**Automated large-wok cooking machine for canteens**

**Who needs it and why**
- Canteens and central kitchens that stir-fry all day and can't find enough wok cooks.
- One kitchen hand loads ingredients and starts a recipe. The machine feeds, seasons, cooks, mixes and serves.

**What it must do**
- Cook batches of 2 to 10 kg, each in under 7 minutes.
- Add four prepared ingredients in turn, up to 2.5 kg each.
- Dose seven liquid seasonings. Stock: 5 l of cooking oil and 2.5 l of each other liquid.
- Serve into a GN 1/1 pan, 530 x 325 x 150 mm.
- Rinse itself between batches. The cooking vessel comes out with ordinary hand tools for deep cleaning.
- Carry the kitchen's round 18 l container at its side: 286 mm across, 286 mm high, 18 kg full.

**Limits**
- At most 1,400 mm wide, 1,200 mm deep and 2,000 mm high, with everything fitted.
- Under 400 kg empty, and movable on a level floor.

**Site**
- 380 V three-phase, 18 kW, from a 32 A five-pin IEC 60309 connector. No gas.
- Water G1/2, 40 mm waste pipe.
- Grease, steam and daily hosing; IP44.

**Safety**
- Cooking surface up to 300 °C. Overheating must cut the heat without relying on software.
- Opening the cooking space stops heat and motion. An emergency stop is within the cook's reach.

**Business**
- 200 machines a year.
- Middle-priced professional equipment: cost matters, but hygiene and uptime come first.
- Processes and suppliers are open.

---

**What the batch demands**

Heating 10 kg of food by 80 K takes about 10 × 4 × 80 = 3,200 kJ. Boiling off 1 kg of water adds 2,260 kJ. At 18 kW and an assumed 85% efficiency that is 357 s, so the heat must go straight into the vessel. The supply current is 18,000 / (1.73 × 380 × 0.95) = 29 A, within the 32 A connector.

**1. Turn the wok, not a stirrer**

A fixed pan with a stirring arm puts a shaft in the food, in the way of feeding and cleaning, and still has to tip. I choose a drum wok that spins on its own axis and tilts about a horizontal one. It is 450 mm across and 345 mm deep, with a 400 mm mouth and three ribs that turn the food.

It takes ingredients upright, cooks at 55° and serves at 123°. There its 8° shoulder runs 25° downhill and the lip stands over the pan.

At 45 rpm the wall's centripetal acceleration is 4.7² × 0.222 = 4.9 m/s². Gravity across the axis at 55° is 8.0 m/s², so food falls back instead of riding round.

**2. Heat the wall by induction**

Resistance elements would have to heat a turning drum across an air gap, and would heat their carrier too. An induction coil heats the wall itself. The wok is therefore 3 mm DC01 steel, which is magnetic, enamelled against rust and food.

The coil rides in the tilting cradle, so its gap to the wok stays the same at every angle. Ferrite bars and a spun aluminium screen keep the field off the stainless cradle. A watertight heat barrier lies between wok and coil, with one drain for the tilted position and one for upright.

**3. Tilt through 135° with a geared shaft**

A linear actuator on a crank keeps only cos 67.5° = 38% of its lever at both ends of this travel. A servo with a 300:1 planetary and worm reducer gives the same torque everywhere.

- Need: cradle, wok and food are about 73 kg. Even with all of it 200 mm off the axis, 73 × 9.81 × 0.2 = 143 N m.
- Motor and reducer: 1.27 × 300 × 0.55 = 210 N m, rated 200, with 300 at peak.
- Key: 300 N m on a 35 mm shaft is 17.1 kN. Over 107 × 3 mm of flank that is 53 MPa.
- Torque arm: 300 / 0.17 = 1.8 kN on its post.

Rigid bearings would need the frame bored in line after welding. Self-aligning 1208 bearings take 2.5° instead. The right one locates the cradle. The left one stands 1.5 mm off its housing's shoulder and is free to slide outward as the cradle grows, by about 0.44 mm (640 mm, 40 K). The hollow trunnions carry power cables on the right, and sensor cable and cooling air on the left. A spring-applied brake holds the tilt without power.

**4. Spin on one short spindle**

All 10 kg held at the wall needs at most 10 × 9.81 × 0.222 = 22 N m. The 60:1 worm reducer is rated 36.

Two 6205 bearings, 25 mm apart, carry the overhung wok. With all that spins, food included (26 kg), taken at the tilt axis, 182 mm ahead, the front bearing sees 255 × 207 / 25 = 2.1 kN. If all the food slides to the mouth while serving, that adds 98 × 205 / 25 = 0.8 kN. The static rating of this size is about 7.8 kN. Four carbon-graphite rollers on sprung arms only steady the neck, with 27 N on each pair.

The hub is screwed on after enamelling, so its bore stays as turned.

**5. Bring four boxes to one opening**

Four fixed hoppers of 180 × 110 mm, set two by two, need at least 360 × 220 mm of roof opening to close against steam, and a release each. A carousel brings each box to one 190 × 140 mm roof opening instead.

Each clear PET box has a drop flap held by an acetal catch. One solenoid in the post trips whichever box stands over the opening. Boxes, carousel and food are about 24 kg at 0.2 m. Reaching 45°/s in half a second takes about 1.5 N m, against 15 rated.

A shutter closes the roof. It lies open to the hand, so its motor stalls at 0.36 / 0.015 = 24 N.

**6. Keep liquids and electrics apart**

A welded partition runs down to the floor. The wet chamber, tanks and pumps are on the left, the electrics in a filtered bay on the right.

Seven peristaltic pumps give 15 ml/s each and keep every seasoning in its own hose. Five wash nozzles at 0.8 l/min match the booster's 4 l/min. The basin falls 1° to the left and 2° to the rear, into a 40 mm drain.

**7. Stop heat by two routes**

An infrared head regulates the wok. A separate sliding thermocouple feeds a limiter that drops the contactor at 320 °C, so one fouled window can't blind both. Two stop buttons, door switch and drawer switch act through a two-channel safety relay.

**Making 200 a year**

Moulds and press dies don't pay at this number.

- Frame: 40 × 40 and 40 × 20 mm stainless 304 box tube, sawn and TIG welded.
- Skins, chamber and doors: laser-cut 304 sheet, mostly 1.2 mm, folded on the brake where they have bends. Outer sheets are brushed, which breaks their long edges.
- Wok: spun. The mouth is narrower than the body, so the mandrel is split.
- Trunnions, spindles, hubs and housings: turned; keyseats milled, keyways broached.
- Catches: routed from acetal plate. Coil ribs: routed from phenolic laminate.
- Heat sink: sawn from an aluminium extrusion.
- Bought: motors, reducers, bearings, seals, coil, pumps, tanks, slides, glass, screen and switchgear.

**Assembly and service**

1. Weld frame, floor and bearing plates, then the chamber, roof, fixed skins and feeder post.
2. Fit castors, blower, drawer and the electrics plate, which is fitted out on a bench.
3. Build the cradle on a bench. It is 524 mm across its arms and goes in through the door into a 621 mm chamber.
4. Pass the trunnions in from outside; their 86 mm flanges clear the 100 mm bores. Add housings, bearings and tilt drive.
5. Fit pumps, shutter and the carousel with its boxes. Cables run through grommets, with a hanging loop at the right trunnion; seasoning and wash hoses rise inside the left wall.
6. Add the tanks, hang the doors, close the left skin and the service panel, and fit the side holder. Test earth, stop circuit and doses.

For deep cleaning, one M10 screw comes out, both roller arms swing back and the wok is free to come out. Door switch, drawer switch and pan sensor change from inside the chamber.

**Check against the brief**

- Size: met. About 1,220 × 1,070 × 1,800 mm over side holder, hose and stop button.
- Mass: 320 kg nominal, under 400; to be weighed. Loaded to about 380 kg on a level floor, each of the four castors carries about 95 kg if they share evenly. On an uneven floor two diagonal castors may carry nearly all of it: 380 / 2 = 190 kg, and the full side container, which hangs outside the castors, adds about 11 kg to the front right one. Those 201 kg would overload a 150 kg castor by a third, so all four are rated 250 kg and have polyurethane treads.
- 10 kg batch: drives and boxes meet it. At 55° the wok holds an estimated 11.6 l, so bulky greens must shrink upright first or go in smaller batches. The four boxes hold 4 × 4.8 = 19 l, so greens lighter than about 0.5 kg/l always go in smaller batches; the buyer must still say whether that will do, or the boxes must grow. For 10 kg of denser ones the recipe must tilt the wok less and turn it slower, since at 30° food already rides round at 45 rpm; the mixing there needs a test.
- Batch time: to be tested; the heat sum leaves about a minute, and the pauses for feeding come out of it. So does reheating the rinsed wok: 12 × 0.48 × 100 / 15.3 = 38 s per 100 K. The recipe's timetable must be worked out with both.
- Four ingredients: met from 2.5 / 4.8 = 0.52 kg/l up. Seven liquids: met. Above the dip tubes' feet the tanks hold 2.8 l, and 5.5 l for oil, against 2.5 and 5.
- GN 1/1 pan: met; the lip is about 18 mm inside the pan's opening at 123°.
- Side container: met. 180 N at 153 mm puts about 170 N on each upper M5 screw, which yields at 6.4 kN. The 3 mm shelf bends at 180 × 96 / (226 × 3² / 6) = 51 MPa, against 304's 210.
- Water, waste and power connections: met, with a G1/2 union, a 40 mm pipe and a five-pin 32 A inlet for 29 A.
- Rinsing and IP44: to be tested. Daily hosing: not shown, since IP44 covers splashes, not jets. The filter fan and the two exit filters (all IP54) and the mains inlet (IP44) need hoods or jet-proof types.
- Wok removal: open. A spanner frees it, but the wok and its hub are an estimated 14 kg at arm's length, and pass the cradle's collar with only 2 mm all round. With the wok tilted to 90°, a removable slide over the door sill must carry them out; its height is to be worked out, and a trial must show that the wok's back doesn't damage the heat barrier on the way.
- 300 °C surface: enamel and barrier are chosen for it; the cut-out is to be tested.
- Safety stops: door and drawer cut heat, spin and tilt, with the wok's stopping time to be tested. The carousel drive's 24 V cable comes from the safety relay, but the wiring notes name no contact for it; it must pass one, so that door, drawer and stop buttons halt the carousel too. The feed opening under the shutter has no switch, so the target is missed there. A coded switch with its own self-resetting safety relay must cut heat, spin and tilt while the shutter isn't shut, but leave the shutter's motor and the trip live; the pauses cost batch time. The switch's place, clear of the open flaps, and its wiring are to be worked out. The stop button at the rear right corner serves a cook at the right side, but is 0.95 m behind the door, out of reach from the front. So a second one sits on the front column beside the door, 1.06 m up.
- Cost: not costed; parts and labour must be priced for 200 a year.

Trade-offs I accept: open flaps pass under 4 mm above the shutter's rack. The drip ring clears the cradle by 4 mm, or 1° out of square.

Not acceptable as they stand:

- Boxes are filled hanging, with their rims at 1.8 m. A firm step with a rail must keep that work below the shoulder; its height is to be worked out.
- The spin axis has no brake. If the wok still turns when a hand can reach it, the motor needs one.

Open points before release, none yet in the model that follows: shutter switch and its relay, the carousel drive's relay contact, protection from hosing, wok slide, filling step, the tilt and speed for greens, and the stopping test that decides on the brake. The buyer's answer on light greens, the recipe's timetable, the costing, the weighing and the other tests named in the check are open too.

design.py (build123d, millimetres) builds the pieces and their assembly, and ends with product, the parts list, where each made piece names the folder of its shop programs. Its other words: bodies: what moves as one, the first standing still; joins: how the copies of a body hold; joints: a tree, each at 0 in the pose drawn; stops: copies that meet at the end of a range; couples: gears, screws, belts and cables; followers: pushed along until they touch; springs: their two ends; cables: drawn only; order: each copy with the way it comes from, and how far; show: about six seconds of the product at work; bends: pressed aside as the other moves; carries: the load of its use; yearly: how many are made in a year; spec: the ratings, loads, sizes and flows of such a product; drives: what moves each axis; tools: tool points with their payload; unit: two parts of one bought reducer or screw. Part 1 of 6:

FILE: design.py
"""Group-catering cooking robot: an induction drum wok that spins and tilts in a stainless cabinet
fed by a carousel of four drop-flap boxes and by seven dosing pumps."""

import math
from collections import defaultdict
from contextlib import contextmanager

from build123d import *


X, Y, Z = Vector(1, 0, 0), Vector(0, 1, 0), Vector(0, 0, 1)
CUT = Mode.SUBTRACT
PITCH = {3: 0.5, 4: 0.7, 5: 0.8, 6: 1, 8: 1.25, 10: 1.5, 12: 1.75}
CLEAR = {3: 3.4, 4: 4.5, 5: 5.5, 6: 6.6, 8: 9, 10: 11, 12: 13.5}


def ring(pcd, count, start=0):
    return [polar(pcd / 2, start + k * 360 / count) for k in range(count)]


def grid(us, vs):
    return [(u, v) for u in us for v in vs]


def about(centre, size):
    return (centre - size / 2, centre + size / 2)


def grown(span, by):
    return (span[0] - by, span[1] + by)


def middle(span):
    return (span[0] + span[1]) / 2


def moved(points, centre):
    return [(centre[0] + u, centre[1] + v) for u, v in points]


def ears(size):
    return [(0, side * (size[1] / 2 + 7)) for side in (-1, 1)]


# ---------------------------------------------------------------- sizes: cabinet (drawn in the product's frame)
HALF, FRONT, BACK, FOOT, TOP = 450, -435, 455, 120, 1400
DOOR_FACE, DOOR_DEPTH, SKIN = -455, 18, 1.2
EDGE_BREAK = 0.3  # brushed off the cut edges of the outer sheets; small pieces are tumbled
SEAM = TOP - 14.5  # the skins end under the roof's lip
TUBE, TUBE_WALL, TUBE_R, FLAT_TUBE = 40, 2, 4, 20  # frame tubes
SIDE, FRAME_FRONT, FRAME_BACK, FRAME_TOP = HALF - SKIN, FRONT + SKIN, BACK - SKIN, TOP - SKIN
PARTITION = 215  # between the wet chamber and the dry bay
WALL = TUBE - SIDE  # the frame's inner left face
POST_X = (WALL - TUBE / 2, PARTITION + TUBE / 2, SIDE - TUBE / 2)
POST_Y = (FRAME_FRONT + TUBE / 2, FRAME_BACK - TUBE / 2)
BAY_Y = (FRAME_FRONT + TUBE, FRAME_BACK - TUBE)
LOW_Z, MID_Z, SILL_Z, HIGH_Z = FOOT + TUBE / 2, 432, 642, FRAME_TOP - TUBE / 2  # centres of the rails
FLOOR = FOOT + TUBE + 2  # top of the floor plate
LINER_Z, LINER_FRONT = (400, FRAME_TOP - TUBE - SKIN), -425
BASIN_Z, BASIN_FALL = 448, (1, 2)  # its front right corner; it falls to the left and to the rear
DRAIN, DRAIN_D, DRAIN_WALL, DRAIN_R, DRAIN_Z = (-378, 380), 40, 2, 60, 250  # in the basin's low corner
RIVET_NUT_D, CLINCH_D = 6, {3: 4.2, 4: 5.4}  # the holes of M4 rivet nuts and of clinch nuts
SEALED_NUT = (9, 13, 10)  # across, high, thread: closed nuts behind the wet walls, so that no screw hole leads into a dry room
GASKET_T, GASKET_GAP, PLUG_PORT = 2, 1.6, 12  # flat gaskets on the partition, squeezed by 20%; the hole that an M8 plug passes
CASTOR_X, CASTOR_PLATE, CASTOR_TRAIL, WHEEL_D = 395, (100, 150, 8), 20, 88
CASTOR_Y = (FRAME_FRONT + CASTOR_PLATE[1] / 2, FRAME_BACK - CASTOR_PLATE[1] / 2)

DOOR_X, DOOR_Z, WINDOW_X, WINDOW_Z = (-HALF, 246), (634, TOP), (-351, 192), (714, 1322)
DRAWER_Z, FASCIA_Z = (454, 630), (418, 450)
LOW_DOOR_X, LOW_DOOR_Z, LOW_WINDOW_X, LOW_WINDOW_Z = (-HALF, 240), (FOOT, 414), (-350, 190), (172, 365)
PANE_LAP, WINDOW_R, DOOR_SWING = 15, 20, 110
GRIP_SIZE, GRIP_Z, LOW_GRIP_Z = (26, 120), 1100, 300  # finger pockets in the doors' free edges
DOOR_HINGE = dict(d=7, t=2, length=60, fixed=31, moving=16, lift=0, swing=DOOR_SWING, lug=0)
DOOR_AXIS = (-HALF - DOOR_HINGE["d"] / 2, FRONT - 1)
DOOR_HINGE_Z, LOW_HINGE_Z, HINGE_SCREWS = (760, 1270), (195, 350), (-18, 18)
MAGNET, MAGNET_X, MAGNET_Z, LOW_MAGNET_Z, STRIKE = (13, 20), PARTITION - 10, (676, 1346), 396, 24  # door catches
SKIN_SCREW_Z = (200, 540, 1015, 1340)
PULL_AT, PULL_SIZE, PULL_SLOT = (-72, 541), (182, 62), (146, 28)
PULL_SCREWS = grid((-83, 83), (-23, 23))
SLIDE_T, SLIDE_LENGTH, SLIDE_Z, DRAWER_TRAVEL = 12.7, 700, 570, 520
SLIDE_WALL_SCREWS, SLIDE_DRAWER_SCREWS = [(40, 9), (420, -9), (660, 9)], [(60, 0), (330, 0), (620, 0)]
SLIDE_SEAT, SLIDE_ACCESS = 1.5, 8.5  # the wall screws are sunk in the rail, and reached through carrier and runner
GUTTER, GUTTER_Z, GUTTER_FALL = [(0, 100), (0, 84), (42, 0), (70, 16)], 643, 1  # its section from the left wall; it falls to the rear
CARRIER_X, CARRIER_Z = (WALL + SKIN + SLIDE_T, PARTITION - SKIN - SLIDE_T), (545, 610)
PAN_AT, PAN = (middle(CARRIER_X), -196), (530, 325, 150)  # gastronorm GN 1/1, EN 631, under the wok's lip from the first drop to SERVE
BASKET, BASKET_Z, BASKET_T, BASKET_END, FINGER_NOTCH = (508, 301), 456, 1, 60, (25, 110)  # the scrap basket under the pan
PAN_SENSOR_AT, PAN_SENSOR, SENSOR_T, SENSOR_SCREWS = (PAN_AT[1], 531), ((-22, 22), 22), 14, (-14, 14)  # about its plug

COLUMN_X, SCREEN_AT, SCREEN_BEZEL, SCREEN_BODY, SCREEN_GLASS = 250, (342, 1240), (162, 258), (126, 206), (127, 199)
SCREEN_STUDS = grid((-50, 50), (-112, 110))
BUTTON_AT, ELBOW_AT, PEG_AT, GUN_Y = (309, 1064), (348, 184), (372, 1008), -465
HATCH_X, HATCH_Z, HATCH_T, HATCH_SEAM = (262, 436.5), (477, 832), 1.5, 607
HATCH_WINDOW_X, HATCH_WINDOW_Z, HATCH_LATCH_AT = (336, 403), (498, 808), (294, 654)
HATCH_PULL, HATCH_PULL_SCREWS = (14, 58), [(-16, 25), (16, -25)]
POCKET_X, POCKET_Z, POCKET_Y = (HATCH_X[0] + 10, HATCH_WINDOW_X[1] + 4), grown(HATCH_Z, -12), FRONT + 32  # behind the hatch
HATCH_HINGE = dict(d=6, t=1, length=36, fixed=7.5, moving=12, lift=HATCH_T, swing=DOOR_SWING, lug=0)
HATCH_AXIS, HATCH_HINGE_Z = (440, FRONT - HATCH_HINGE["d"] / 2), (545, 770)
HOSE_AT, HOSE_R, HOSE_Z, HOSE_TURNS = (353, -474), 30, (325, 745), 21
SERVICE_Y, SERVICE_Z, LATCH_Y, LATCH_Z = (-404, 424), (150, 1350), (-340, 360), 1105
SERVICE_X, SERVICE_LAP, LOW_TAB_Z = (HALF + 2, HALF + 2 + SKIN), 10, 200  # the panel lies on a foam gasket
STIFFENER_L, STIFFENER_Z, UPRIGHT_Y, UPRIGHT_Z = 580, (640, 345, 1310), (-312, 328), 1035
VESSEL_AT, VESSEL_D, VESSEL_H, SHELF_Z, SHELF_R, HOOP_Z, HOOP_D = (606, -255), 286, 286, 180, 148, 324, 6
HOLDER_X, HOLDER_Y, HOLDER_Z = SERVICE_X[1] + 2, about(VESSEL_AT[1], 230), (SHELF_Z - 4, 334)
HOLDER_SCREWS = grid(grown(HOLDER_Y, -25), (215, 295))
STACK_X, STACK_Y, STACK_H = (280, 342), (245, 410), 295
STACK_FOOT, STACK_SCREWS = (16, 2), grid(grown(STACK_X, 9), grown(STACK_Y, -10))
STOP_AT, STOP_BOX = (422, BACK + 46, 978), (345, 442, 68, 60)  # the stop button's face; its wedge's left, right, depth and height
FRONT_STOP_AT = (380, 1064)  # the second stop button, on the column
MAINS_AT, MAINS_SCREWS, WATER_AT = (350, 520), grid((-30, 30), (-30, 30)), (120, 260)  # on the rear skin
VENT, VENT_HOLE, VENT_T, VENT_SCREWS = 148, 125, 10, grid((-67, 67), (-67, 67))  # filter vents of the dry bay
VENT_X, VENT_Y, VENT_Z, VENT_FAN_H = 332, -160, (300, 770), 55  # the fan in the floor, two outlets in the rear skin
GUN_PIPE_Y, GUN_PIPE_R, GUN_PIPE_END, GUN_HOSE_AT = -262, 20, 142, (185, 0)  # the gun's water comes from under the floor

# ---------------------------------------------------------------- sizes: wok and cradle (about the tilt axis, z along the wok's axis)
WOK_X, TILT_Y, TILT_Z, TILT, SERVE, TILT_RANGE = -80, -5, 985, 55, 123, (0, 135)  # it cooks at TILT, serves and tips its wash up to SERVE, and drips dry at the end
WOK_R, NECK_R, WOK_T, MOUTH = 225, 203, 3, 205
SHOULDER = (20, 176)  # an 8 degree cone, which runs 25 degrees downhill at SERVE
WOK_BASE, BOWL_R = -140, 150
BOWL = (WOK_R - BOWL_R, WOK_BASE + BOWL_R)  # centre of the bottom's curve
PLATE_R, PLATE_DROP, PLATE_CORNER, PLATE_Z, PLATE_T = 255, 310, 45, 146, 4
RING_R, RING_T, RING_SCREWS = (228.5, 248), 2, ring(482, 20)
COLLAR_T, COLLAR_Z = 1.5, (142, 162)  # it stands up in the mouth ring under the drip ring, and laps the heat barrier
SKIRT_R, SKIRT_T, SKIRT_Z, SKIRT_LAND = 235, 1.5, (156, 165, 172.5), 209  # the drip ring: its underside at the lip, the eaves and the wok
SHELL_INSET, SHELL_T, BACK_Z, BACK_T, ARM_T = 3, 1.5, -176, 5, 10
SHELL_R = PLATE_R - SHELL_INSET
COIL_R, COIL_T, COIL_ARC, BARRIER_T = 164, 8, (4, 60), 6
FERRITE, FERRITE_ARC, FERRITE_ANGLES = (15, 8), (6, 58), [7.5 + 15 * k for k in range(24)]
POT_R, POT_T, POT_TOP, POT_BORE, POT_SENSOR_PORT = 233, 1.5, -45, 152, 22  # the aluminium pot behind the coil
LEAD_ANGLE, LEAD_Z, LEAD_PORT = -30, -114, 25  # both coil leads pass its wall in one hole
BARRIER_R, BARRIER_BORE, BARRIER_KNEE = (229, 233.8), 54, -20  # its wall round the drum
SUMP_R, SUMP_Z, SUMP_RIM = (30, 72), (-161, -157), -150.5  # its well under the hub, with an upstand round the bore
SPOUT, SUMP_SPOUT, SPOUT_PORT, SPOUT_HOLE = (12, 8, 11), (8, 5, 6), (0, -275), 20  # across, bore, length: its drains when tilted and upright
SIGHT_D, SIGHT_L, SIGHT_ARC, EYE_ANGLE, FEELER_ANGLE = 12, 34, 35, 135, 165  # in the heated band, on the side that is up when it cooks
THERMOSTAT_AT, SENSOR_PORT = (52.5, 150), (-195, 45)
(SUMP_DRAIN, *AIR_HOLES), JUNCTION_AT, JUNCTION = ring(136, 12, 30), (-130, 35), (30, 30, 16)
DUCT_X, DUCT_Y, DUCT_TOP, DUCT_T, DUCT_PORT = -234.5, (-97, 20), 24, 1, (-242, 8)  # from the left trunnion to the motor cover
RIB_T, RIB_R, RIB_ANGLES, RIB_SCREWS = 8, (88, 222), range(0, 360, 60), (160, 210)
COVER_X, COVER_Y, COVER_DEPTH = (-251, 251), (-100, 80), 124
COVER_SCREWS = grid((-210, -70, 70, 210), grown(COVER_Y, 11))
CRADLE_PORT, CRADLE_EARTH = (236, -86), (222, -180)  # the motor cable's hole and the earth stud in the back plate
BOGIE_ANGLES, BOGIE_PIVOT, BOGIE_BASE, BOGIE_SCREWS = (-127, -53), 236, (253, 322), grid((261, 314), (-25, 25))
PIN_L, PIVOT_L, END_PLAY = 12, 6, 0.5  # the shoulders of the short-thread screws, and the play of what turns on them
ROLLER_D, ROLLER_W, ROLLER_SPREAD, ROCKER_Z, ROCKER_T, BOGIE_TOP = 22, PIN_L - END_PLAY, 10, 180, 5, 206
ROLLERS = [polar(NECK_R + ROLLER_D / 2, side * ROLLER_SPREAD) for side in (-1, 1)]
BOGIE_HINGE, BOGIE_SWING, BOGIE_W, BOGIE_T, BOGIE_ARM_T, BOGIE_PLAY, BOGIE_NOSE = (266, 170), 65, 32, 4, 2, 0.5, 247
BOGIE_PINS, BOGIE_PIN_D = ((255, 162), (315, 162)), 4  # the spring's pins in arm and base; its line crosses the hinge at 45 degrees
BOGIE_SPRING = dict(wire=2, outer=13, coils=13, free=47)  # 73 N, which is 27 N on each pair of rollers

# Spindle set of the spin and index axes (z = 0 at the housing's top)
HOUSING_L, HOUSING_D, HOUSING_FLANGE, HOUSING_SCREWS, REDUCER_SCREWS = 54, 90, (120, 8), ring(105, 6), ring(75, 4, 45)
SPINDLE_BEARING, SPINDLE_BEARING_Z, SPINDLE_SEAL = (25, 52, 15), (-22, -47), (32, 52, 7)  # 6205
HUB_Z, HUB_THREAD, TAIL_D, TAIL_END, COUNTERBORE = (3, 28), (10, 22), 18, -114, (11, 7)
HUB_PILOT, HUB_FLANGE_T, HUB_SCREWS, BEARING_SPACER = (40, 2.5), 5, ring(72, 6), (25.2, 32, 10)
HUB_CAP, HUB_CAP_THREAD, HUB_GASKET_T = (86, 13), (5, 7.5), 0.5
HUB_KEY, TAIL_KEY = (8, 7, 18, 15), (6, 6, 45, -86)  # DIN 6885 A: width, height, length, middle
KEY_DEPTHS = {6: (3.5, 2.8), 8: (4, 3.3), 10: (5, 3.3)}  # DIN 6885-1 by the key's width: t1 in the shaft, t2 in the hub
SPIN_Z = WOK_BASE - HUB_Z[1]
SPIN_WORM, MOTOR_SCREWS = (40, -HOUSING_L - 36), ring(70, 4, 45)  # 60 mm servo flange

# Tilt axis (z = 0 on the outer face of a bearing plate, or on a cradle arm)
BEARING_PLATE_T, PLATE_BORE, COVER_T = 10, 100, 3
BORE_LEAD_IN = (20, 2.5, 0.5)  # angle, length and edge radius of the O-ring's way into a plate, ISO 3601-2
TILT_BEARING, TILT_SEAL = (40, 80, 18), (45, 62, 8)  # 1208, self-aligning
IDLE_FLOAT, IDLE_BORE = 1.5, 25  # the idle bearing stands off its housing's shoulder; the coil's air goes through its trunnion
IDLE_SUNK, IDLE_FLANGE_T = 16, 9  # it lies deeper than the other, which leaves the sensor cable 22 mm between trunnion and hood
TILT_HOUSING_Z, TILT_SCREWS, TRUNNION_SCREWS, TRUNNION_T = (-16, 14), ring(120, 4, 45), ring(68, 6), 11
ARM_FACE = SHELL_R + ARM_T
PLATE_FACE = (WALL - BEARING_PLATE_T, PARTITION + BEARING_PLATE_T)
IDLE_GAP, DRIVE_GAP = WOK_X - ARM_FACE - PLATE_FACE[0], PLATE_FACE[1] - WOK_X - ARM_FACE
IDLE_RAILS, DRIVE_RAILS, LOW_RAIL_Z = 85, 130, 186
LEVER_Z, LEVER_T, LEVER_AHEAD, LEVER_L, LEVER_ENDS, LEVER_HUB_D, LEVER_HUB_Z = 28, 10, 200, 112, (34, 10), 54, (19, 48)
STOP_R, STOP_PAST, STOP_D, STOP_H = 92, 22, 25, 42  # the lever meets a pin 4 degrees beyond each end of the range
LIMIT_R, LIMIT_PAST = 110, 7  # its edge reaches a limit switch 1.5 degrees beyond it
TILT_REDUCER_Z, TILT_HUB_END, TILT_SHAFT_D, TILT_BORE, TILT_KEY = (53, 165), 169, 35, 20, (10, 8, 140, 90)
TILT_WORM, TORQUE_ARM, TORQUE_SCREWS, TILT_MOTOR_Y = 75, 170, ring(115, 4, 45), 205
HOOD, HOOD_DEPTH, HOOD_T, HOOD_SCREWS, HOOD_PORT = 148, 28, 1, grid([86], (-45, 45)), 18
COIL_FAN_AT, COIL_FAN, COIL_FAN_OUTLET, COIL_FAN_SCREWS = (-122, 0), (92, 25), (-46, 11), grid([-160], (-38, 38))

# ---------------------------------------------------------------- sizes: feeder (about the index axis; a box is drawn at the front)
INDEX_AT, MAST, MAST_Z, MAST_T, MAST_TOP_T = (WOK_X, -55), 136, (TOP, 1596), 2, 6
MAST_RAILS = about(INDEX_AT[1], MAST - 20)  # two rails under the roof carry the post
MAST_SCREWS = grid((-58, 58), (TOP + 12, MAST_Z[1] - 12))
INDEX_Z = MAST_Z[1] + MAST_TOP_T + HOUSING_FLANGE[1]
SPIDER_Z, SPIDER_T, SPIDER_R, SPIDER_W, SPIDER_FOOT = (INDEX_Z + HUB_Z[1], 1756), 3, 135, 100, 1605
STUD_X, STUD_Z = (-38, 38), (1614, 1747)
BOX_W, BOX_R, BOX_Z, BOX_T, BOX_SEAM = 180, (145, 255), (1533, 1800), 3, 14
SPINE_W, SPINE_T, SPINE_SCREWS, HANDLE_Z = 60, 1.5, grid((-22, 22), (1566, 1712, 1792)), (1632, 1708)
FLAP_HINGE = dict(d=9, t=1.5, length=64, fixed=25, moving=22, lift=7.5, swing=0, lug=1.5)
FLAP_AXIS = (-BOX_R[1] - SPINE_T - FLAP_HINGE["d"] / 2, BOX_Z[0] - 4)
FLAP_HINGE_SCREWS = grid((-22, 22), (FLAP_AXIS[1] + 10, FLAP_AXIS[1] + 20))
FLAP_W, FLAP_SPAN, FLAP_T, FLAP_BEVEL, FLAP_SLOPE = 190, (5.5, 118), 1, (12.8, 14.9), 25
FLAP_RIB, FLAP_RIBS, FLAP_RIB_PITCH = (76, 5, 1.5), 8, 17
HANGER_X, HANGER_Z, HANGER_T, HANGER_NOTCH = (76, 61, 52), (1564, 1783), 1.5, (52, 1594)  # its edge, foot and crown; notched for the catch
HANGER_RIVETS = grid((-69, 69), grown(HANGER_Z, -15))
CATCH_PIVOT, CATCH_W, CATCH_TAIL, CATCH_SPRING_Z, CATCH_SEAT = (-132, 1552), PIN_L - END_PLAY, (3, 34), 1572, -123
CATCH_BORE, CATCH_POCKET, HOOK_PLAY, HOOK_RAMP = 6.1, (8.5, 14), 0.5, (72, 24)
KEEPER, KEEPER_INSET = [(0, 0), (4, 0), (4, 1.5), (1, 5.4), (0, 5.4)], 4.9  # the button at the flap's free edge
CATCH_RIVETS, CATCH_SPRING = [(0, CATCH_SPRING_Z), (-17, 1560)], dict(wire=0.6, outer=7.5, coils=11, free=37)
TRIP_Z, TRIP_TIP, TRIP_STROKE, TRIP_SCREWS = 1580, 115.5, 14, [(-27, 0), (27, 0)]
HOME_AT, HOME_FLAG = (54, 54), (12, 8)  # the index's home switch on the post's top and its flag, 2 mm over it
PORT_X, PORT_Y = about(WOK_X, BOX_W + 10), (64, 204)  # the roof's feed opening
SHUTTER_X, SHUTTER_Y, SHUTTER_Z, SHUTTER_TRAVEL = about(WOK_X, 204), (56, 292), (TOP + 1, TOP + 3), 148
GUIDE_Y, GUIDE_SCREWS = (48, 448), (45, 200, 355)
PINION_AT, PINION_R, RACK_Y, RACK_H = (-3, 278), 15, (116, 292), 4  # module 1, 30 teeth; the open flaps pass over the rack
SHUTTER_SHELF, SHUTTER_EARS, SHUTTER_FOOT = TOP + 14, [(0, -27), (0, 27)], [(52, -20), (52, 20)]
EYE_AT, EYE_SCREWS = (WOK_X, -170), [(-20, 0), (20, 0)]  # infrared thermometer for the food

# ---------------------------------------------------------------- sizes: dosing, water, air, electrics
TANK_PITCH, TANK_W, OIL_W, TANK_Y, TANK_Z = 69, 66, 124, (-425, -160), (FLOOR + SKIN, 355)
TANK_X = [-307 + k * TANK_PITCH for k in range(6)] + [136]
DIP_AT = (6, -406)
PUMP_Y, PUMP_Z, PUMP_SCREWS, PUMP_PORTS = -100, 285, [(-24, -24), (24, 24)], (-12, 12)
RACK_X, RACK_SPAN, RACK_Z = -358, (-245, 135), (1130, 1300)
GOOSE_Y, GOOSE_Z, GOOSE_TOP, GOOSE_D, GOOSE_R = [TILT_Y + 40 * k for k in range(-3, 4)], 1195, 1338, 8, 16
WASH_Y, WASH_Z, WASH_D, PIPE_WALL, TAIL_X = -228, [1148 + 26 * k for k in range(5)], 10, 1, WALL - 20
RISER_X, ELBOW_LEG = -SIDE + 8, 24  # the hoses rise between the liner and the left skin
VALVE_AT, BOOSTER_AT = (-230, 200), (60, 150)
VALVE_SCREWS, BOOSTER_SCREWS = [(-92, 0), (92, 0)], grid((-40, 40), (-20, 40))
BLOWER_AT, BLOWER_SCREWS, FILTER_SCREWS = (300, 1260), grid((-56, 56), (-56, 56)), [(-58, 0), (58, 0)]
BLOWER_FLANGE, BLOWER_INLET, BLOWER_THREAD = (130, 9), 96, 7
BLOWER_GAP, DRIP_PORT = 3, (BLOWER_AT[0], 1093)  # for its gasket; its condensate runs back into the chamber
SWITCH_PORTS, GUARD_SWITCH = [(-371, 1015), (341, 595)], ((-60, 20), 26)  # of door and drawer; the switch about its plug

# The electrics plate (x along the product's y, y upward, z off the plate)
PANEL_U, PANEL_V, PANEL_T = (-370, 370), (170, 850), 2
PANEL_SCREWS = grid((-240, 45, 330), (LOW_RAIL_Z, TILT_Z - DRIVE_RAILS - TUBE / 2))
SINK_AT, SINK, SINK_BASE, SINK_WALL = (110, 310), (300, 180, 105), 15, 5
FINS, FIN_T = 14, (3.2, 2.2)  # 0.8 m2 in 240 m3/h: 0.05 K/W, or 30 K at 600 W
SINK_FEET = grid((-120, 120), about(0, SINK[1] + 16))
RECTIFIER_AT, IGBT_AT, PRECHARGE_AT, GATE_AT = (-85, -40), (60, -40), (-85, 40), (75, 40)  # on the heat sink
BLEED_AT, BLEED_SCREWS, SINK_SENSOR_AT = (-12, 40), [(0, -31), (0, 31)], (-14, -30)
RECTIFIER_SCREWS, IGBT_SCREWS, CAPACITOR_SCREWS = [(-40, 0), (40, 0)], grid((-46.5, 46.5), (-24, 24)), [(-48, 0), (48, 0)]  # 62 mm package: M6 on 93 x 48
GATE_BOARD, GATE_SCREWS, GATE_SLOT, GATE_SLOTS = (130, 70), grid((-60, 60), (-30, 30)), (47, 2), [(-27, 0), (27, 0)]
RESONANT_AT, LINK_AT = [(150, 448), (280, 448)], (38, 452)
FAN_U, FAN_V, FAN_W, FAN_T, FAN_SCREWS = -48, about(SINK_AT[1], 82), 47, 38, [(-35.75, 35.75), (35.75, -35.75)]
FAN_SPAN, FAN_FOOT = about(SINK_AT[1], SINK[1] + 4), grid([-96], about(SINK_AT[1], 120))
BOARD_AT, BOARD, BOARD_LIFT, BOARD_T = (-215, 510), (210, 130), 10, 1.6
BOARD_SCREWS = grid((-100, 0, 100), (-60, 60))
SUPPLY_AT, SUPPLY = (40, 565), (215, 115, 30)
DRIVE_AT, DRIVE, STEPPER_AT, STEPPER_DRIVE = [(110, 726), (190, 726)], (55, 150, 135), (280, 730), (34, 112, 76)
FILTER_AT, MAINS_FILTER, CHOKE_AT, CHOKE, BAY_JUNCTION_AT = (-255, 325), (90, 150, 65), (-60, 452), (80, 56, 70), (-140, 370)
RAIL_V, RAIL_U, CONTACTOR_U, RELAY_U, LIMITER_U, TERMINALS_U = 740, (-280, 50), -220, -165, -130, -85  # EN 60715, 35 x 7.5
RAIL_H, FUSES_U, BYPASS_U = 7.5, -40, 0
BREAKER, BREAKER_NOSE, BREAKER_RAIL = (72, 86, 44), (45, 60), 76  # DIN 43880, four modules: to its shoulders, and its nose
BREAKER_U, BREAKER_AT, BREAKER_FOOT = POCKET_Y + 1 + BREAKER[2] + RAIL_H, (108, 665), [(-326, 630), (-326, 700)]
BOOT_AT, BOOT_SCREWS = (PARTITION + FLAT_TUBE + PANEL_T + BREAKER_AT[0], BREAKER_AT[1]), grid((-46, 46), (-28, 28))
EARTH_AT = {"inlet": (345, 600), "terminal": (-330, 400), "panel": (-330, 350), "frame": (-330, 300), "cradle": (10, 800), "supply": (-90, 600)}
PANEL_EARTH, FLOOR_EARTH = (-260, 636), (300, -345)
GROMMET_AT, GROMMET_D = (-140, 250), 32
CORD_U, CORD_W, CORD_FOOT = 345, MAINS_AT[0] - PARTITION - FLAT_TUBE - PANEL_T, grid([318], about(MAINS_AT[1], 48))
PICKUP_AT, PICKUP_W, PICKUP_SCREWS = (215, 515), 22, [(0, -26), (0, 26)]
PLUGS = {"supply": (-88, 50), "safety": (-74, 50), "start": (-62, 50), "screen": (-48, 50), "eye": (-34, 50), "home": (-22, 50), "trip": (-10, 50),
         "shutter": (6, 50),
         "blower": (22, 50), "low limit": (35, 50), "high limit": (47, 50), "coil": (61, 50), "stepper": (76, 50), "drives": (91, 50),
         **{f"pump {k + 1}": (12 * k - 88, -50) for k in range(7)}, "valves": (5, -50), "booster": (25, -50), "fan 1": (42, -50), "fan 2": (54, -50),
         "generator": (80, -50), "wash": (5, -38), "wok eye": (45, 15), "pan": (62, 15), "coil fan": (45, -22), "filter fan": (62, -22)}
GATE_PLUGS = {"control": (-38, 28), "sink": (-16, 28), "current": (46, 28), "high gate": (22, -28), "low gate": (-32, -28)}


# ---------------------------------------------------------------- features
def at(point, z=Z, x=None):
    """A place: the piece's origin at point, its z along z."""
    return Location(Plane(point, x_dir=x, z_dir=z))


def on_x(x):
    return Plane.YZ.offset(x)


def on_y(y):
    """Drawn in x and z; its normal points to the front."""
    return Plane.XZ.offset(-y)


def on_z(z):
    return Plane.XY.offset(z)


def outline(points, mode=Mode.ADD):
    """A polygon in the open sketch; a third number rounds that corner."""
    face = Face(Wire.make_polygon([p[:2] for p in points]))
    for p in points:
        if len(p) > 2 and p[2]:
            face = face.fillet_2d(p[2], [face.vertices().sort_by_distance(p[:2])[0]])
    add(face, mode=mode)


def window(u, v, r=0, mode=Mode.ADD):
    with Locations((middle(u), middle(v))):
        if r:
            RectangleRounded(abs(u[1] - u[0]), abs(v[1] - v[0]), r, mode=mode)
        else:
            Rectangle(abs(u[1] - u[0]), abs(v[1] - v[0]), mode=mode)


def circles(d, points=((0, 0),), mode=CUT):
    with Locations(*points):
        Circle(d / 2, mode=mode)


def slots(length, width, points, angle=0, mode=CUT):
    with Locations(*points):
        SlotOverall(length, width, rotation=angle, mode=mode)


def folded(path, t, r=None):
    """The section of a bent sheet: one face follows the path, the metal lies to its left, r is the inside radius."""
    spots = [Vector(p[:2]) for p in path]
    ways = [(b - a).normalized() for a, b in zip(spots, spots[1:])]
    near, far = [], []
    for k, (p, spot) in enumerate(zip(path, spots)):
        a, b = ways[max(k - 1, 0)], ways[min(k, len(ways) - 1)]
        other, turn = spot + Z.cross(a + b) * (t / (1 + a.dot(b))), a.cross(b).Z
        inner = p[2] if len(p) > 2 else r or t
        bent = abs(turn) > 1e-6
        near.append((spot.X, spot.Y, bent and inner + t * (turn > 0)))
        far.append((other.X, other.Y, bent and inner + t * (turn < 0)))
    outline(near + far[::-1])


def block(x, y, z, r=0, mode=Mode.ADD):
    with BuildSketch(on_z(min(z))) as plan:
        window(x, y, r)
    extrude(plan.sketch, abs(z[1] - z[0]), mode=mode)


def rods(d, points, along, length, mode=Mode.ADD):
    with Locations(*[at(p, along) for p in points]):
        Cylinder(d / 2, length, align=(Align.CENTER, Align.CENTER, Align.MIN), mode=mode)


def rod(d, start, along, length, mode=Mode.ADD):
    rods(d, [start], along, length, mode)


def holes(d, points, along, depth):
    rods(d, points, along, depth, CUT)


def tapped_holes(d, points, along, depth):
    """Blind threads: the tap drill goes three pitches deeper and ends in its point."""
    core, deep = (d - PITCH[d]) / 2, depth + 3 * PITCH[d]
    with BuildPart() as hole:
        turned([(0, 0), (d / 2, 0), (d / 2, depth), (core, depth), (core, deep), (0, deep + 0.6 * core)])
    with Locations(*[at(p, along) for p in points]):
        add(hole.part, mode=CUT)


def hexagon(flats, start, along, length, mode=Mode.ADD):
    with BuildSketch(Plane(start, z_dir=along)) as plan:
        RegularPolygon(flats / 2, 6, major_radius=False)
    extrude(plan.sketch, length, mode=mode)


def turned(profile, mode=Mode.ADD):
    """Revolves a profile of (r, z) about z."""
    with BuildSketch(Plane.XZ) as section:
        outline(profile)
    revolve(section.sketch, Axis.Z, mode=mode)


def level(points, z):
    return [(u, v, z) for u, v in points]


def flange(a, b, out, up, t, leg, angle=90, r=None, flare=0):
    """A bend and its leg. a to b is where the bend starts on its inner face; the sheet runs along out and folds to up. flare widens the leg's end to a mitre."""
    a, b, r = Vector(a), Vector(b), r or t
    reach = r * math.tan(math.radians(angle / 2))
    tip = polar(reach + leg, angle)
    with BuildSketch(Plane(a, x_dir=out, z_dir=out.cross(up))) as section:
        folded([(reach + tip[0], tip[1]), (reach, 0), (-1, 0)], t, r)
    along, length = (b - a).normalized(), (b - a).length
    extrude(section.sketch, length, dir=along)
    if flare:
        run, rise = polar(1, angle)
        slope, inward = out * run + up * rise, up * run - out * rise
        with BuildSketch(Plane(a + out * reach + slope * reach, x_dir=along, z_dir=along.cross(slope))) as mitred:
            outline([(0, 0), (length, 0), (length + flare, leg), (-flare, leg)])
        extrude(mitred.sketch, t, dir=-inward)


def tray(plane, u, v, depth, t=SKIN):
    """A sheet with its outer face on the plane and four flanges, depth overall along the plane's normal."""
    u, v, way = grown(u, -2 * t), grown(v, -2 * t), math.copysign(1, depth)
    with BuildSketch(plane) as base:
        window(u, v)
    extrude(base.sketch, way * t)
    corners = [plane.from_local_coords((u[i], v[j], way * t)) for i, j in ((0, 0), (1, 0), (1, 1), (0, 1))]
    for k, out in enumerate((-plane.y_dir, plane.x_dir, plane.y_dir, -plane.x_dir)):
        flange(corners[k], corners[(k + 1) % 4], out, plane.z_dir * way, t, abs(depth) - 2 * t)


def break_edges(sheet, size, shortest=20, notch_z=None):
    """Breaks a sheet's long cut edges on both faces, and those of a door's finger notch. Screw holes and a tray's welded corners stay square.
    The blank, before brushing, has size 0."""
    if size:
        at_notch = lambda edge: notch_z and edge.length > DOOR_DEPTH / 2 and abs(edge.center().Z - notch_z) < GRIP_SIZE[1] / 2 + SKIN
        normals = defaultdict(list)
        for face in sheet.faces():
            for edge in face.edges().filter_by(GeomType.LINE):
                normals[edge].append(face.normal_at(edge @ 0.5))
        chamfer([edge for edge, sides in normals.items() if (edge.length > shortest or at_notch(edge)) and sides[0].dot(sides[-1]) < 0.5], size)


def bent_rod(d, start, heading, toward, steps, wall=0):
    """Rod or tube bent in one plane. steps: a length, or (angle, radius), positive to the side of toward."""
    spot, heading, normal, edges = Vector(start), Vector(heading), Vector(heading).cross(Vector(toward)), []
    with BuildSketch(Plane(spot, z_dir=heading)) as section:
        Circle(d / 2)
        if wall:
            circles(d - 2 * wall)
    for step in steps:
        if isinstance(step, tuple):
            angle, radius = step
            centre, spin = spot + normal.cross(heading) * math.copysign(radius, angle), Axis((0, 0, 0), normal)
            half, end = (centre + (spot - centre).rotate(spin, angle * part) for part in (0.5, 1))
            edges.append(Edge.make_three_point_arc(spot, half, end))
            spot, heading = end, heading.rotate(spin, angle)
        else:
            edges.append(Edge.make_line(spot, spot + heading * step))
            spot += heading * step
    sweep(section.sketch, Wire(edges))


def key_floor(key, d):
    return d / 2 - KEY_DEPTHS[key[0]][0]


def keyseat(key, d, shift=0):
    """The seat of a DIN 6885 A key on the +x side of a shaft along z."""
    width, height, length, centre = key
    with BuildSketch(on_x(key_floor(key, d))) as seat:
        slots(length, width, [(0, centre + shift)], 90, Mode.ADD)
    extrude(seat.sketch, height, mode=CUT)


def keyway_reach(key, d):
    return d / 2 + KEY_DEPTHS[key[0]][1]


def keyed_bore(key, d, z):
    rod(d, (0, 0, z[0]), Z, z[1] - z[0], CUT)
    block((0, keyway_reach(key, d)), about(0, key[0]), z, mode=CUT)


# ---------------------------------------------------------------- the list of pieces
pieces = {}
STAINLESS, BRUSHED, BLACK = "stainless steel 304", "stainless steel", "black plastic"


def made(name, material=STAINLESS, finish=BRUSHED, **more):
    pieces[name] = {"folder": name.lower().replace(" ", "_"), "material": material, "finish": finish, **more}
    return lambda function: function


def bought(name, what, finish=BRUSHED, grams=None, **more):
    pieces[name] = {"bought": what, "finish": finish, **({"grams": grams} if grams else {}), **more}
    return lambda function: function


def threads(d, points, along, length, male=False, pitch=None):
    return [{"male": male, "d": d, "pitch": pitch or PITCH[d], "from": list(p), "to": list(Vector(p) + along * length)} for p in points]


# ---------------------------------------------------------------- standard parts
HEADS = {"ISO4762": {3: (5.5, 3), 4: (7, 4), 5: (8.5, 5), 6: (10, 6), 8: (13, 8)},
         "ISO7380": {3: (5.7, 1.65), 4: (7.6, 2.2), 5: (9.5, 2.75), 6: (10.5, 3.3)},
         "ISO4017": {8: (13, 5.3), 10: (16, 6.4), 12: (18, 7.5)}}
SCREW_NAMES = {"ISO4762": "Cap screw", "ISO7380": "Button screw", "ISO4017": "Hex bolt"}
NUTS = {4: (7, 3.2), 5: (8, 2.7), 6: (10, 5.2), 12: (18, 10.8)}


def make_screw(standard, d, length):
    across, high = HEADS[standard][d]
    shank = [(0, -length), (d / 2 - 0.4, -length), (d / 2, 0.4 - length), (d / 2, 0)]
    with BuildPart() as screw:
        if standard == "ISO4017":
            turned(shank + [(0, 0)])
            hexagon(across, (0, 0, 0), Z, high)
        else:
            crown = [(across / 2, 0.15 * high), (0.39 * across, 0.65 * high),
                     (0.22 * across, high)] if standard == "ISO7380" else [(across / 2, high)]
            turned(shank + [(across / 2, 0), *crown, (0, high)])
            hexagon(d * (0.6 if standard == "ISO7380" else 0.8), (0, 0, high), -Z, 0.55 * high, CUT)
    return screw.part


def make_nut(d, flats, high):
    with BuildPart() as nut:
        hexagon(flats, (0, 0, 0), Z, high)
        holes(d, [(0, 0, 0)], Z, high)
    return nut.part


def make_ring(bore, outside, width):
    with BuildPart() as ring_:
        turned([(bore / 2, 0), (outside / 2, 0), (outside / 2, width), (bore / 2, width)])
    return ring_.part


def make_bearing_ring(size, inner):
    """One ring of a sealed ball bearing; balls and seals are left out"""
    bore, outside, width = size
    split = bore + 0.32 * (outside - bore)
    return make_ring(bore, split, width) if inner else make_ring(split + 0.2, outside, width)


def make_lip_seal(size):
    bore, outside, width = size
    with BuildPart() as seal:
        turned([(bore / 2, 0), (bore / 2 + 1.5, 0), (bore / 2 + 2.5, width - 2), (outside / 2 - 2, width - 2), (outside / 2 - 2, 0),
                (outside / 2, 0), (outside / 2, width), (bore / 2 + 1, width), (bore / 2, 2)])
    return seal.part


def make_circlip(groove, outside, t):
    with BuildPart() as clip:
        with BuildSketch():
            Circle(outside / 2)
            circles(groove)
            window((0, outside), about(0, 3), mode=CUT)
        extrude(amount=t)
    return clip.part


def make_key(key):
    width, height, length, _ = key
    with BuildPart() as bar:
        with BuildSketch(on_x(0)):
            SlotOverall(length, width, rotation=90)
        extrude(amount=height)
    return bar.part


CLINCH_BODY = {3: (6.3, 1.5), 4: (7.9, 2)}
for clinch_size in CLINCH_BODY:
    bought(f"Clinch nut M{clinch_size}", f"CLINCH M{clinch_size}", material="hardened stainless steel 420")  # the kind made for stainless sheet


def make_clinch_nut(d):
    across, high = CLINCH_BODY[d]
    with BuildPart() as nut:
        turned([(d / 2, -0.9), (CLINCH_D[d] / 2, -0.9), (CLINCH_D[d] / 2, 0), (across / 2, 0), (across / 2, high), (d / 2, high)])
    return nut.part


@bought("Rivet nut", "blind rivet nut M4, flush head, A2", grams=1.2, material=STAINLESS, set=True, threads=threads(4, [(0, 0, -4)], -Z, 6))
def make_rivet_nut():
    r = RIVET_NUT_D / 2
    with BuildPart() as nut:  # as set, with its bulge behind the tube's wall
        turned([(2.3, 0), (r, 0), (r, -TUBE_WALL), (4, -TUBE_WALL), (4, -3.2), (r, -4), (r, -10), (2, -10), (2, -4), (2.3, -4)])
    return nut.part


@bought("Weld stud", "weld stud ISO 13918 PT M6 x 16, A2", grams=3.6, material=STAINLESS, threads=threads(6, [(0, 0, 1)], Z, 15, male=True))
def make_weld_stud():
    with BuildPart() as stud:
        turned([(0, 0), (3.75, 0), (3.75, 1), (3, 1), (3, 16), (0, 16)])
    return stud.part


@bought("Sealed nut", "closed-end weld nut M4, 9 x 13, A2", grams=5.5, material=STAINLESS, threads=threads(4, [(0, 0, 0)], Z, SEALED_NUT[2]))
def make_sealed_nut():
    across, high, deep = SEALED_NUT
    with BuildPart() as nut:
        turned([(2, 0), (across / 2, 0), (across / 2, high, 1), (0, high), (0, deep), (2, deep)])
    return nut.part


def make_rivet(grip):
    with BuildPart() as rivet:
        turned([(0, 1.8), (1.7, 1.3), (2.6, 0), (1.5, 0), (1.5, -grip), (2.6, -grip), (1.7, -grip - 1.3), (0, -grip - 1.8)])
    return rivet.part


bought("Shoulder screw", "short-thread shoulder screw 6 x 12, thread M5 x 5, A2", grams=6, threads=threads(5, [(0, 0, 0)], -Z, 5, male=True))
bought("Pivot screw", "short-thread shoulder screw 6 x 6, thread M5 x 5, A2, blackened", "blackened steel", 5, threads=threads(5, [(0, 0, 0)], -Z, 5, male=True))


def make_shoulder_screw(neck):
    with BuildPart() as screw:
        turned([(0, -5), (2.5, -5), (2.5, 0), (2.98, 0), (2.98, neck), (5, neck), (5, neck + 4.5), (0, neck + 4.5)])
        hexagon(3, (0, 0, neck + 4.5), -Z, 2.5, CUT)
    return screw.part


def make_spring_pin(d, length):
    with BuildPart() as pin:  # it springs open in its holes; the slit is left out
        turned([(d / 2 - 0.8, 0), (d / 2 - 0.3, 0), (d / 2, 0.5), (d / 2, length - 0.5), (d / 2 - 0.3, length), (d / 2 - 0.8, length)])
    return pin.part


def hinge_knuckles(length):
    return (-length / 2, -length / 6), (length / 6, length / 2)


def make_fixed_leaf(hinge, screws=()):
    """The leaf with the pin and the stop lugs. It lies along +x with its back at y = -d / 2."""
    r, t, length = hinge["d"] / 2, hinge["t"], hinge["length"]
    face = hinge["lift"] + hinge["lug"] - r  # the lugs stop the door itself, or the flap's leaf
    with BuildPart() as leaf:
        block((r + 0.3, hinge["fixed"]), (-r, t - r), about(0, length))
        for z in hinge_knuckles(length):
            rod(2 * r, (0, 0, z[0]), Z, length / 3)
            block((0, r + 0.3), (-r, t - r), z)
            with BuildSketch(on_z(z[0]).rotated((0, 0, -hinge["swing"]))):
                window((-r - 3, 0), (face, face + 2))
                window((-r / 2, 0), (0, max(face + 2, 1)))
            extrude(amount=length / 3)
        rod(r, (0, 0, -length / 2), Z, length)
        if screws:
            holes(CLEAR[4], [(x, -r, z) for x, z in screws], Y, t)
    return leaf.part


def make_moving_leaf(hinge):
    r, length = hinge["d"] / 2, hinge["length"]
    y, knuckle = (hinge["lift"] - r, hinge["lift"] + hinge["t"] - r), about(0, length / 3 - 0.2)
    with BuildPart() as leaf:
        block((-hinge["moving"], -r - (0.3 if hinge["lug"] else 3.6)), y, about(0, length))
        block((-hinge["moving"], 0), y, knuckle)
        rod(2 * r, (0, 0, knuckle[0]), Z, knuckle[1] - knuckle[0])
        holes(r + 0.1, [(0, 0, -length / 2)], Z, length)
    return leaf.part


# ---------------------------------------------------------------- frame
POST_L, CROSS_L, COLUMN_L, SIDE_L = FRAME_TOP - 2 - FOOT, PARTITION - WALL, SIDE - 2 * TUBE - PARTITION, BAY_Y[1] - BAY_Y[0]
HINGE_SCREW_Z = [z + dz for z in DOOR_HINGE_Z + LOW_HINGE_Z for dz in HINGE_SCREWS]
FRONT_SCREW_Z = (270, *SKIN_SCREW_Z[1:])
ROOF_CABLE_Y = (EYE_AT[1], -40, -72, 200)  # holes in the rail over the partition


def box_tube(length, w=TUBE):
    with BuildSketch() as section:
        RectangleRounded(w, TUBE, TUBE_R)
        RectangleRounded(w - 2 * TUBE_WALL, TUBE - 2 * TUBE_WALL, TUBE_R - TUBE_WALL, mode=CUT)
    extrude(section.sketch, length)


@made("Post")
def make_post():
    with BuildPart() as post:
        box_tube(POST_L)
    return post.part


@made("Hinge post")
def make_hinge_post():
    with BuildPart() as post:
        box_tube(POST_L)
        holes(RIVET_NUT_D, [(-TUBE / 2, 0, z - FOOT) for z in (*HINGE_SCREW_Z, *FRONT_SCREW_Z)], X, TUBE_WALL)
    return post.part


@made("Skin post")
def make_skin_post():
    with BuildPart() as post:
        box_tube(POST_L)
        holes(RIVET_NUT_D, [(-TUBE / 2, 0, z - FOOT) for z in SKIN_SCREW_Z], X, TUBE_WALL)
    return post.part


@made("Cross rail")
def make_cross_rail():
    with BuildPart() as rail:
        box_tube(CROSS_L)
    return rail.part


@made("Column rail")
def make_column_rail():
    with BuildPart() as rail:
        box_tube(COLUMN_L)
    return rail.part


@made("Side rail")
def make_side_rail():
    with BuildPart() as rail:
        box_tube(SIDE_L)
    return rail.part

@made("Cable rail")
def make_cable_rail():
    with BuildPart() as rail:
        box_tube(SIDE_L)
        holes(20, [(-TUBE / 2, 0, y - BAY_Y[0]) for y in ROOF_CABLE_Y], X, TUBE)
    return rail.part


@made("Hose rail")
def make_hose_rail():
    with BuildPart() as rail:
        box_tube(SIDE_L)
        holes(20, [(-TUBE / 2, 0, GUN_PIPE_Y - BAY_Y[0])], X, TUBE)
    return rail.part


@made("Bearing rail")
def make_bearing_rail():
    with BuildPart() as rail:
        box_tube(SIDE_L, FLAT_TUBE)
    return rail.part


@made("Panel rail")
def make_panel_rail():
    with BuildPart() as rail:
        box_tube(SIDE_L, FLAT_TUBE)
        holes(RIVET_NUT_D, [(FLAT_TUBE / 2, 0, y - BAY_Y[0]) for y in sorted({u for u, _ in PANEL_SCREWS})], -X, TUBE_WALL)
    return rail.part


FLOOR_SCREWS = moved(VALVE_SCREWS, VALVE_AT) + moved(BOOSTER_SCREWS, BOOSTER_AT)
FLOOR_VENT_SCREWS = moved(VENT_SCREWS, (VENT_X, VENT_Y))


@made("Floor")
def make_floor():
    with BuildPart() as floor:
        with BuildSketch(on_z(FLOOR)):
            window((-SIDE + 1, SIDE), (FRAME_FRONT + 1, FRAME_BACK - 1))
            for x, y in grid(POST_X, POST_Y):
                window(about(x, TUBE + 1), about(y, TUBE + 1), mode=CUT)
            circles(CLINCH_D[4], FLOOR_SCREWS + FLOOR_VENT_SCREWS)
            window(about(VENT_X, VENT_HOLE), about(VENT_Y, VENT_HOLE), 6, CUT)
            circles(WASH_D + 0.2, [(ELBOW_AT[0], GUN_PIPE_Y)])
            circles(16, [GUN_HOSE_AT])
        extrude(amount=-2)
    return floor.part


@made("Castor plate")
def make_castor_plate():
    with BuildPart() as plate:
        with BuildSketch():
            RectangleRounded(*CASTOR_PLATE[:2], 6)
            circles(12)
        extrude(amount=CASTOR_PLATE[2])
    return plate.part


CASTOR_H, CASTOR_STEM = FOOT - CASTOR_PLATE[2], 20
for castor, lock, weight in (("Castor", "", 380), ("Braked castor", ", with total lock", 470)):
    bought(castor + " fork", "swivel castor 88 x 32 with polyurethane tread, stem M12, 250 kg" + lock, "black paint", weight, material="steel",
           threads=threads(12, [(0, 0, CASTOR_H)], Z, CASTOR_STEM, male=True))
    bought(castor + " wheel", "swivel castor 88 x 32 with polyurethane tread, stem M12, 250 kg" + lock, "black rubber", 220)
bought("Nut M12", "ISO4032 M12")


def make_castor_fork(pedal):
    axle = (CASTOR_TRAIL, WHEEL_D / 2)
    with BuildPart() as fork:
        with BuildSketch(on_y(21)):
            outline([(-16, 100), (36, 100), (axle[0] + 15, axle[1] - 14, 13), (axle[0] - 14, axle[1] - 14, 13), (-2, 78)])
        extrude(amount=42)
        block((-20, 40), about(0, 36), (0, 97), mode=CUT)
        turned([(0, 100), (26, 100), (30, 103), (30, 108), (24, CASTOR_H), (6, CASTOR_H), (6, CASTOR_H + CASTOR_STEM), (0, CASTOR_H + CASTOR_STEM)])
        rod(10, (axle[0], -21, axle[1]), Y, 42)
        for side in (-1, 1):
            hexagon(13, (axle[0], 21 * side, axle[1]), Y * side, 4)
        if pedal:  # on the rear castors
            with BuildSketch(on_y(16)):
                folded([(30, 97), (62, 97), (90, 84)], 3)
            extrude(amount=32)
    return fork.part


def make_castor_wheel():
    r = WHEEL_D / 2
    half = [(5.05, 17.8), (12, 17.8), (14, 12), (r - 10, 12), (r - 8, 16), (r, 16, 4)]
    with BuildPart() as wheel:
        turned(half + [(p[0], -p[1], *p[2:]) for p in half[::-1]])
    return wheel.part


STOPS, LIMITS = ([polar(r, 90 + LEVER_AHEAD + a) for a in grown(TILT_RANGE, past)] for r, past in ((STOP_R, STOP_PAST), (LIMIT_R, LIMIT_PAST)))
POST_SPIGOT = 20


def housing_bore():
    """The seat of a tilt housing. Its mouth is wider than the free O-ring, and squeezes it gently."""
    angle, length, r = BORE_LEAD_IN
    bore = PLATE_BORE / 2
    mouth = bore + length * math.tan(math.radians(angle))
    turned([(0, -BEARING_PLATE_T), (bore, -BEARING_PLATE_T), (bore, -length, r), (mouth, 0, r), (mouth + 2 * r, 0), (mouth + 2 * r, 1), (0, 1)], CUT)


@made("Drive plate")
def make_drive_plate():
    with BuildPart() as plate:
        with BuildSketch():
            window((-TORQUE_ARM - 30, 120), about(0, 2 * DRIVE_RAILS))
            circles(8, TILT_SCREWS + LIMITS)
            circles(STOP_D + 0.3, STOPS)
            circles(POST_SPIGOT + 0.3, [(-TORQUE_ARM, 0)])
        extrude(amount=-BEARING_PLATE_T)
        housing_bore()
    return plate.part


@made("Idle plate")
def make_idle_plate():
    with BuildPart() as plate:
        with BuildSketch():
            window((-IDLE_RAILS, 100), about(0, 2 * IDLE_RAILS))
            circles(4, HOOD_SCREWS)
            circles(8, TILT_SCREWS)
        extrude(amount=-BEARING_PLATE_T)
        housing_bore()
    return plate.part


@made("Hinge pad")
def make_hinge_pad():
    with BuildPart() as pad:
        with BuildSketch(on_x(-HALF)):
            window((FRAME_FRONT + 2, DOOR_AXIS[1] + DOOR_HINGE["fixed"]), about(0, DOOR_HINGE["length"]))
            circles(CLEAR[4], grid(POST_Y[:1], HINGE_SCREWS))
        extrude(amount=SKIN)
    return pad.part


@made("Catch strike", "stainless steel 430")
def make_catch_strike():
    with BuildPart() as strike:
        block((PARTITION - STRIKE, PARTITION), (FRAME_FRONT, FRAME_FRONT + 6), about(0, STRIKE))
    return strike.part


@made("Latch tab")
def make_latch_tab():
    with BuildPart() as tab:
        with BuildSketch():
            outline([(0, -15), (68, -15, 8), (68, 15, 8), (0, 15)])
            circles(6, [(LATCH_Y[0] - BAY_Y[0], 0)])
        extrude(amount=-10)
    return tab.part


@made("Holder stay")
def make_holder_stay():
    with BuildPart() as stay:
        with BuildSketch(on_x(SERVICE_X[0])):
            outline([(BAY_Y[0], FLOOR), (HOLDER_Y[1], FLOOR), (HOLDER_Y[1], 320, 10), (BAY_Y[0], 320)])
            circles(5, HOLDER_SCREWS)
            window(grown(HOLDER_Y, -50), (FLOOR + 25, 295), 15, CUT)
        extrude(amount=-8)
    return stay.part


# ---------------------------------------------------------------- the wet chamber
WET_X = (WALL + SKIN, PARTITION - SKIN)
SENSOR_PORTS = [*SWITCH_PORTS, PAN_SENSOR_AT]
SENSOR_HOLES = [(y + dy, z) for y, z in SENSOR_PORTS for dy in SENSOR_SCREWS]


def slide_holes(side):
    return [(LINER_FRONT + y, SLIDE_Z + side * z) for y, z in SLIDE_WALL_SCREWS]


def wall_openings(side):
    """Both side walls: the notches for the front rails, the bearing housing's hole and the slide's screws."""
    for z in (MID_Z, SILL_Z):
        window((FRONT, BAY_Y[0] + 0.5), about(z, TUBE + 1))
    circles(PLATE_BORE + 8, [(TILT_Y, TILT_Z)], Mode.ADD)
    circles(CLEAR[4], slide_holes(side), Mode.ADD)


@made("Liner")
def make_liner():
    with BuildPart() as liner:
        with BuildSketch(on_z(LINER_Z[0])):
            folded([(WET_X[1], BAY_Y[1]), (WALL, BAY_Y[1]), (WALL, LINER_FRONT)], SKIN)
        extrude(amount=LINER_Z[1] - LINER_Z[0])
        with BuildSketch(on_x(WALL)):
            wall_openings(1)
            circles(GOOSE_D + 0.1, [(y, GOOSE_Z) for y in GOOSE_Y], Mode.ADD)
            circles(WASH_D + 0.1, [(WASH_Y, z) for z in WASH_Z], Mode.ADD)
        extrude(amount=SKIN, mode=CUT)
    return liner.part


@made("Partition")  # down to the floor, so that it also keeps the pumps' and valves' leaks from the electrics
def make_partition():
    with BuildPart() as wall:
        with BuildSketch(on_x(PARTITION)):
            window((LINER_FRONT, -LINER_FRONT), (FLOOR, LINER_Z[1]))
        extrude(amount=-SKIN)
        with BuildSketch(on_x(PARTITION)):
            wall_openings(-1)
            circles(BLOWER_INLET, [BLOWER_AT], Mode.ADD)
            circles(CLEAR[4], moved(BLOWER_SCREWS + FILTER_SCREWS, BLOWER_AT) + SENSOR_HOLES, Mode.ADD)
            circles(PLUG_PORT, SENSOR_PORTS, Mode.ADD)
            circles(10, [DRIP_PORT], Mode.ADD)
            circles(GROMMET_D, [GROMMET_AT], Mode.ADD)
        extrude(amount=-SKIN, mode=CUT)
    return wall.part


@made("Ceiling")
def make_ceiling():
    with BuildPart() as ceiling:
        with BuildSketch(on_z(LINER_Z[1])):
            window((WALL, PARTITION), about(0, -2 * LINER_FRONT))
            window(grown(PORT_X, SKIN + 0.2), grown(PORT_Y, SKIN + 0.2), mode=CUT)
            circles(20, [EYE_AT])
            circles(CLINCH_D[4], moved(EYE_SCREWS, EYE_AT))
        extrude(amount=SKIN)
    return ceiling.part


@made("Chute")
def make_chute():
    with BuildPart() as chute:
        with BuildSketch(on_z(FRAME_TOP)):
            x = grown(PORT_X, SKIN)
            folded([(x[0], PORT_Y[1]), (x[0], PORT_Y[0] - SKIN), (x[1], PORT_Y[0] - SKIN), (x[1], PORT_Y[1])], SKIN)
        extrude(amount=-55)
    return chute.part


@made("Chute lip")  # steers the food toward the wok's middle
def make_chute_lip():
    with BuildPart() as lip:
        with BuildSketch(on_x(PORT_X[0] - SKIN)):
            folded([(PORT_Y[1], FRAME_TOP), (PORT_Y[1], FRAME_TOP - 58), (PORT_Y[1] - 32, FRAME_TOP - 90)], SKIN)
        extrude(amount=PORT_X[1] - PORT_X[0] + 2 * SKIN)
    return lip.part


BASIN_SLOPE = [math.tan(math.radians(fall)) for fall in BASIN_FALL]
BASIN = Plane((WET_X[1], BAY_Y[0], BASIN_Z), x_dir=(1, 0, BASIN_SLOPE[0]), z_dir=(-BASIN_SLOPE[0], BASIN_SLOPE[1], 1))


def on_basin(x, y):
    return Vector(x, y, BASIN_Z - (WET_X[1] - x) * BASIN_SLOPE[0] - (y - BAY_Y[0]) * BASIN_SLOPE[1])


DRAIN_TOP = on_basin(*DRAIN).Z - 0.8  # nowhere proud of the basin
DRAIN_BENDS = [DRAIN_TOP - DRAIN_Z - DRAIN_R, (90, DRAIN_R), BACK + 40 - DRAIN[1] - DRAIN_R]


@made("Basin")
def make_basin():
    (left, right), (front, rear) = grown(WET_X, -0.05), grown((BAY_Y[0], BAY_Y[1] - SKIN), -0.05)
    *corners, low, drain = (tuple(BASIN.to_local_coords(on_basin(*p)))[:2] for p in ((left, front), (right, front), (right, rear), (left, rear), DRAIN))
    with BuildPart() as basin:
        with BuildSketch():
            outline([*corners, (*low, 2)])
            circles(DRAIN_D + 0.2, [drain])
        extrude(amount=-SKIN)
    return basin.part


@made("Drain pipe")  # 40 mm waste
def make_drain_pipe():
    with BuildPart() as pipe:
        bent_rod(DRAIN_D, (0, 0, 0), -Z, Y, DRAIN_BENDS, DRAIN_WALL)
    return pipe.part


GUIDE_L = 760


@made("Splash guide")  # the sloping side of the chamber's floor
def make_splash_guide():
    """It ends in a gutter under the wash nozzles, outboard of the pan, which empties into the basin behind the drawer."""
    with BuildPart() as guide:
        with BuildSketch(on_y(0)):
            folded(GUTTER, SKIN)
        extrude(amount=-GUIDE_L)
    return guide.part


@made("Slide guard")
def make_slide_guard():
    with BuildPart() as guard:
        with BuildSketch(on_y(0)):
            folded([(-20, 626), (0, 660), (0, 680)], SKIN)
        extrude(amount=-GUIDE_L)
    return guard.part


@made("Sprayer rack")
def make_sprayer_rack():
    with BuildPart() as rack:
        with BuildSketch(on_y(RACK_SPAN[0])):
            folded([(WET_X[0], RACK_Z[0]), (RACK_X, RACK_Z[0]), (RACK_X, RACK_Z[1]), (WET_X[0], RACK_Z[1])], 2)
        extrude(amount=RACK_SPAN[0] - RACK_SPAN[1])
        holes(GOOSE_D + 0.3, [(RACK_X, y, GOOSE_Z) for y in GOOSE_Y], -X, 2)
        holes(WASH_D + 0.3, [(RACK_X, WASH_Y, z) for z in WASH_Z], -X, 2)
    return rack.part


GOOSE_BENDS = [RACK_X + 2 - TAIL_X, (90, GOOSE_R), GOOSE_TOP - GOOSE_Z - 2 * GOOSE_R, (-90, GOOSE_R), 73, (-60, GOOSE_R), 20]
WASH_L = RACK_X - TAIL_X - 18


@made("Gooseneck")
def make_gooseneck():
    with BuildPart() as neck:
        bent_rod(GOOSE_D, (0, 0, 0), X, Z, GOOSE_BENDS, PIPE_WALL)
    return neck.part


@made("Wash tube")
def make_wash_tube():
    return make_ring(WASH_D - 2 * PIPE_WALL, WASH_D, WASH_L)
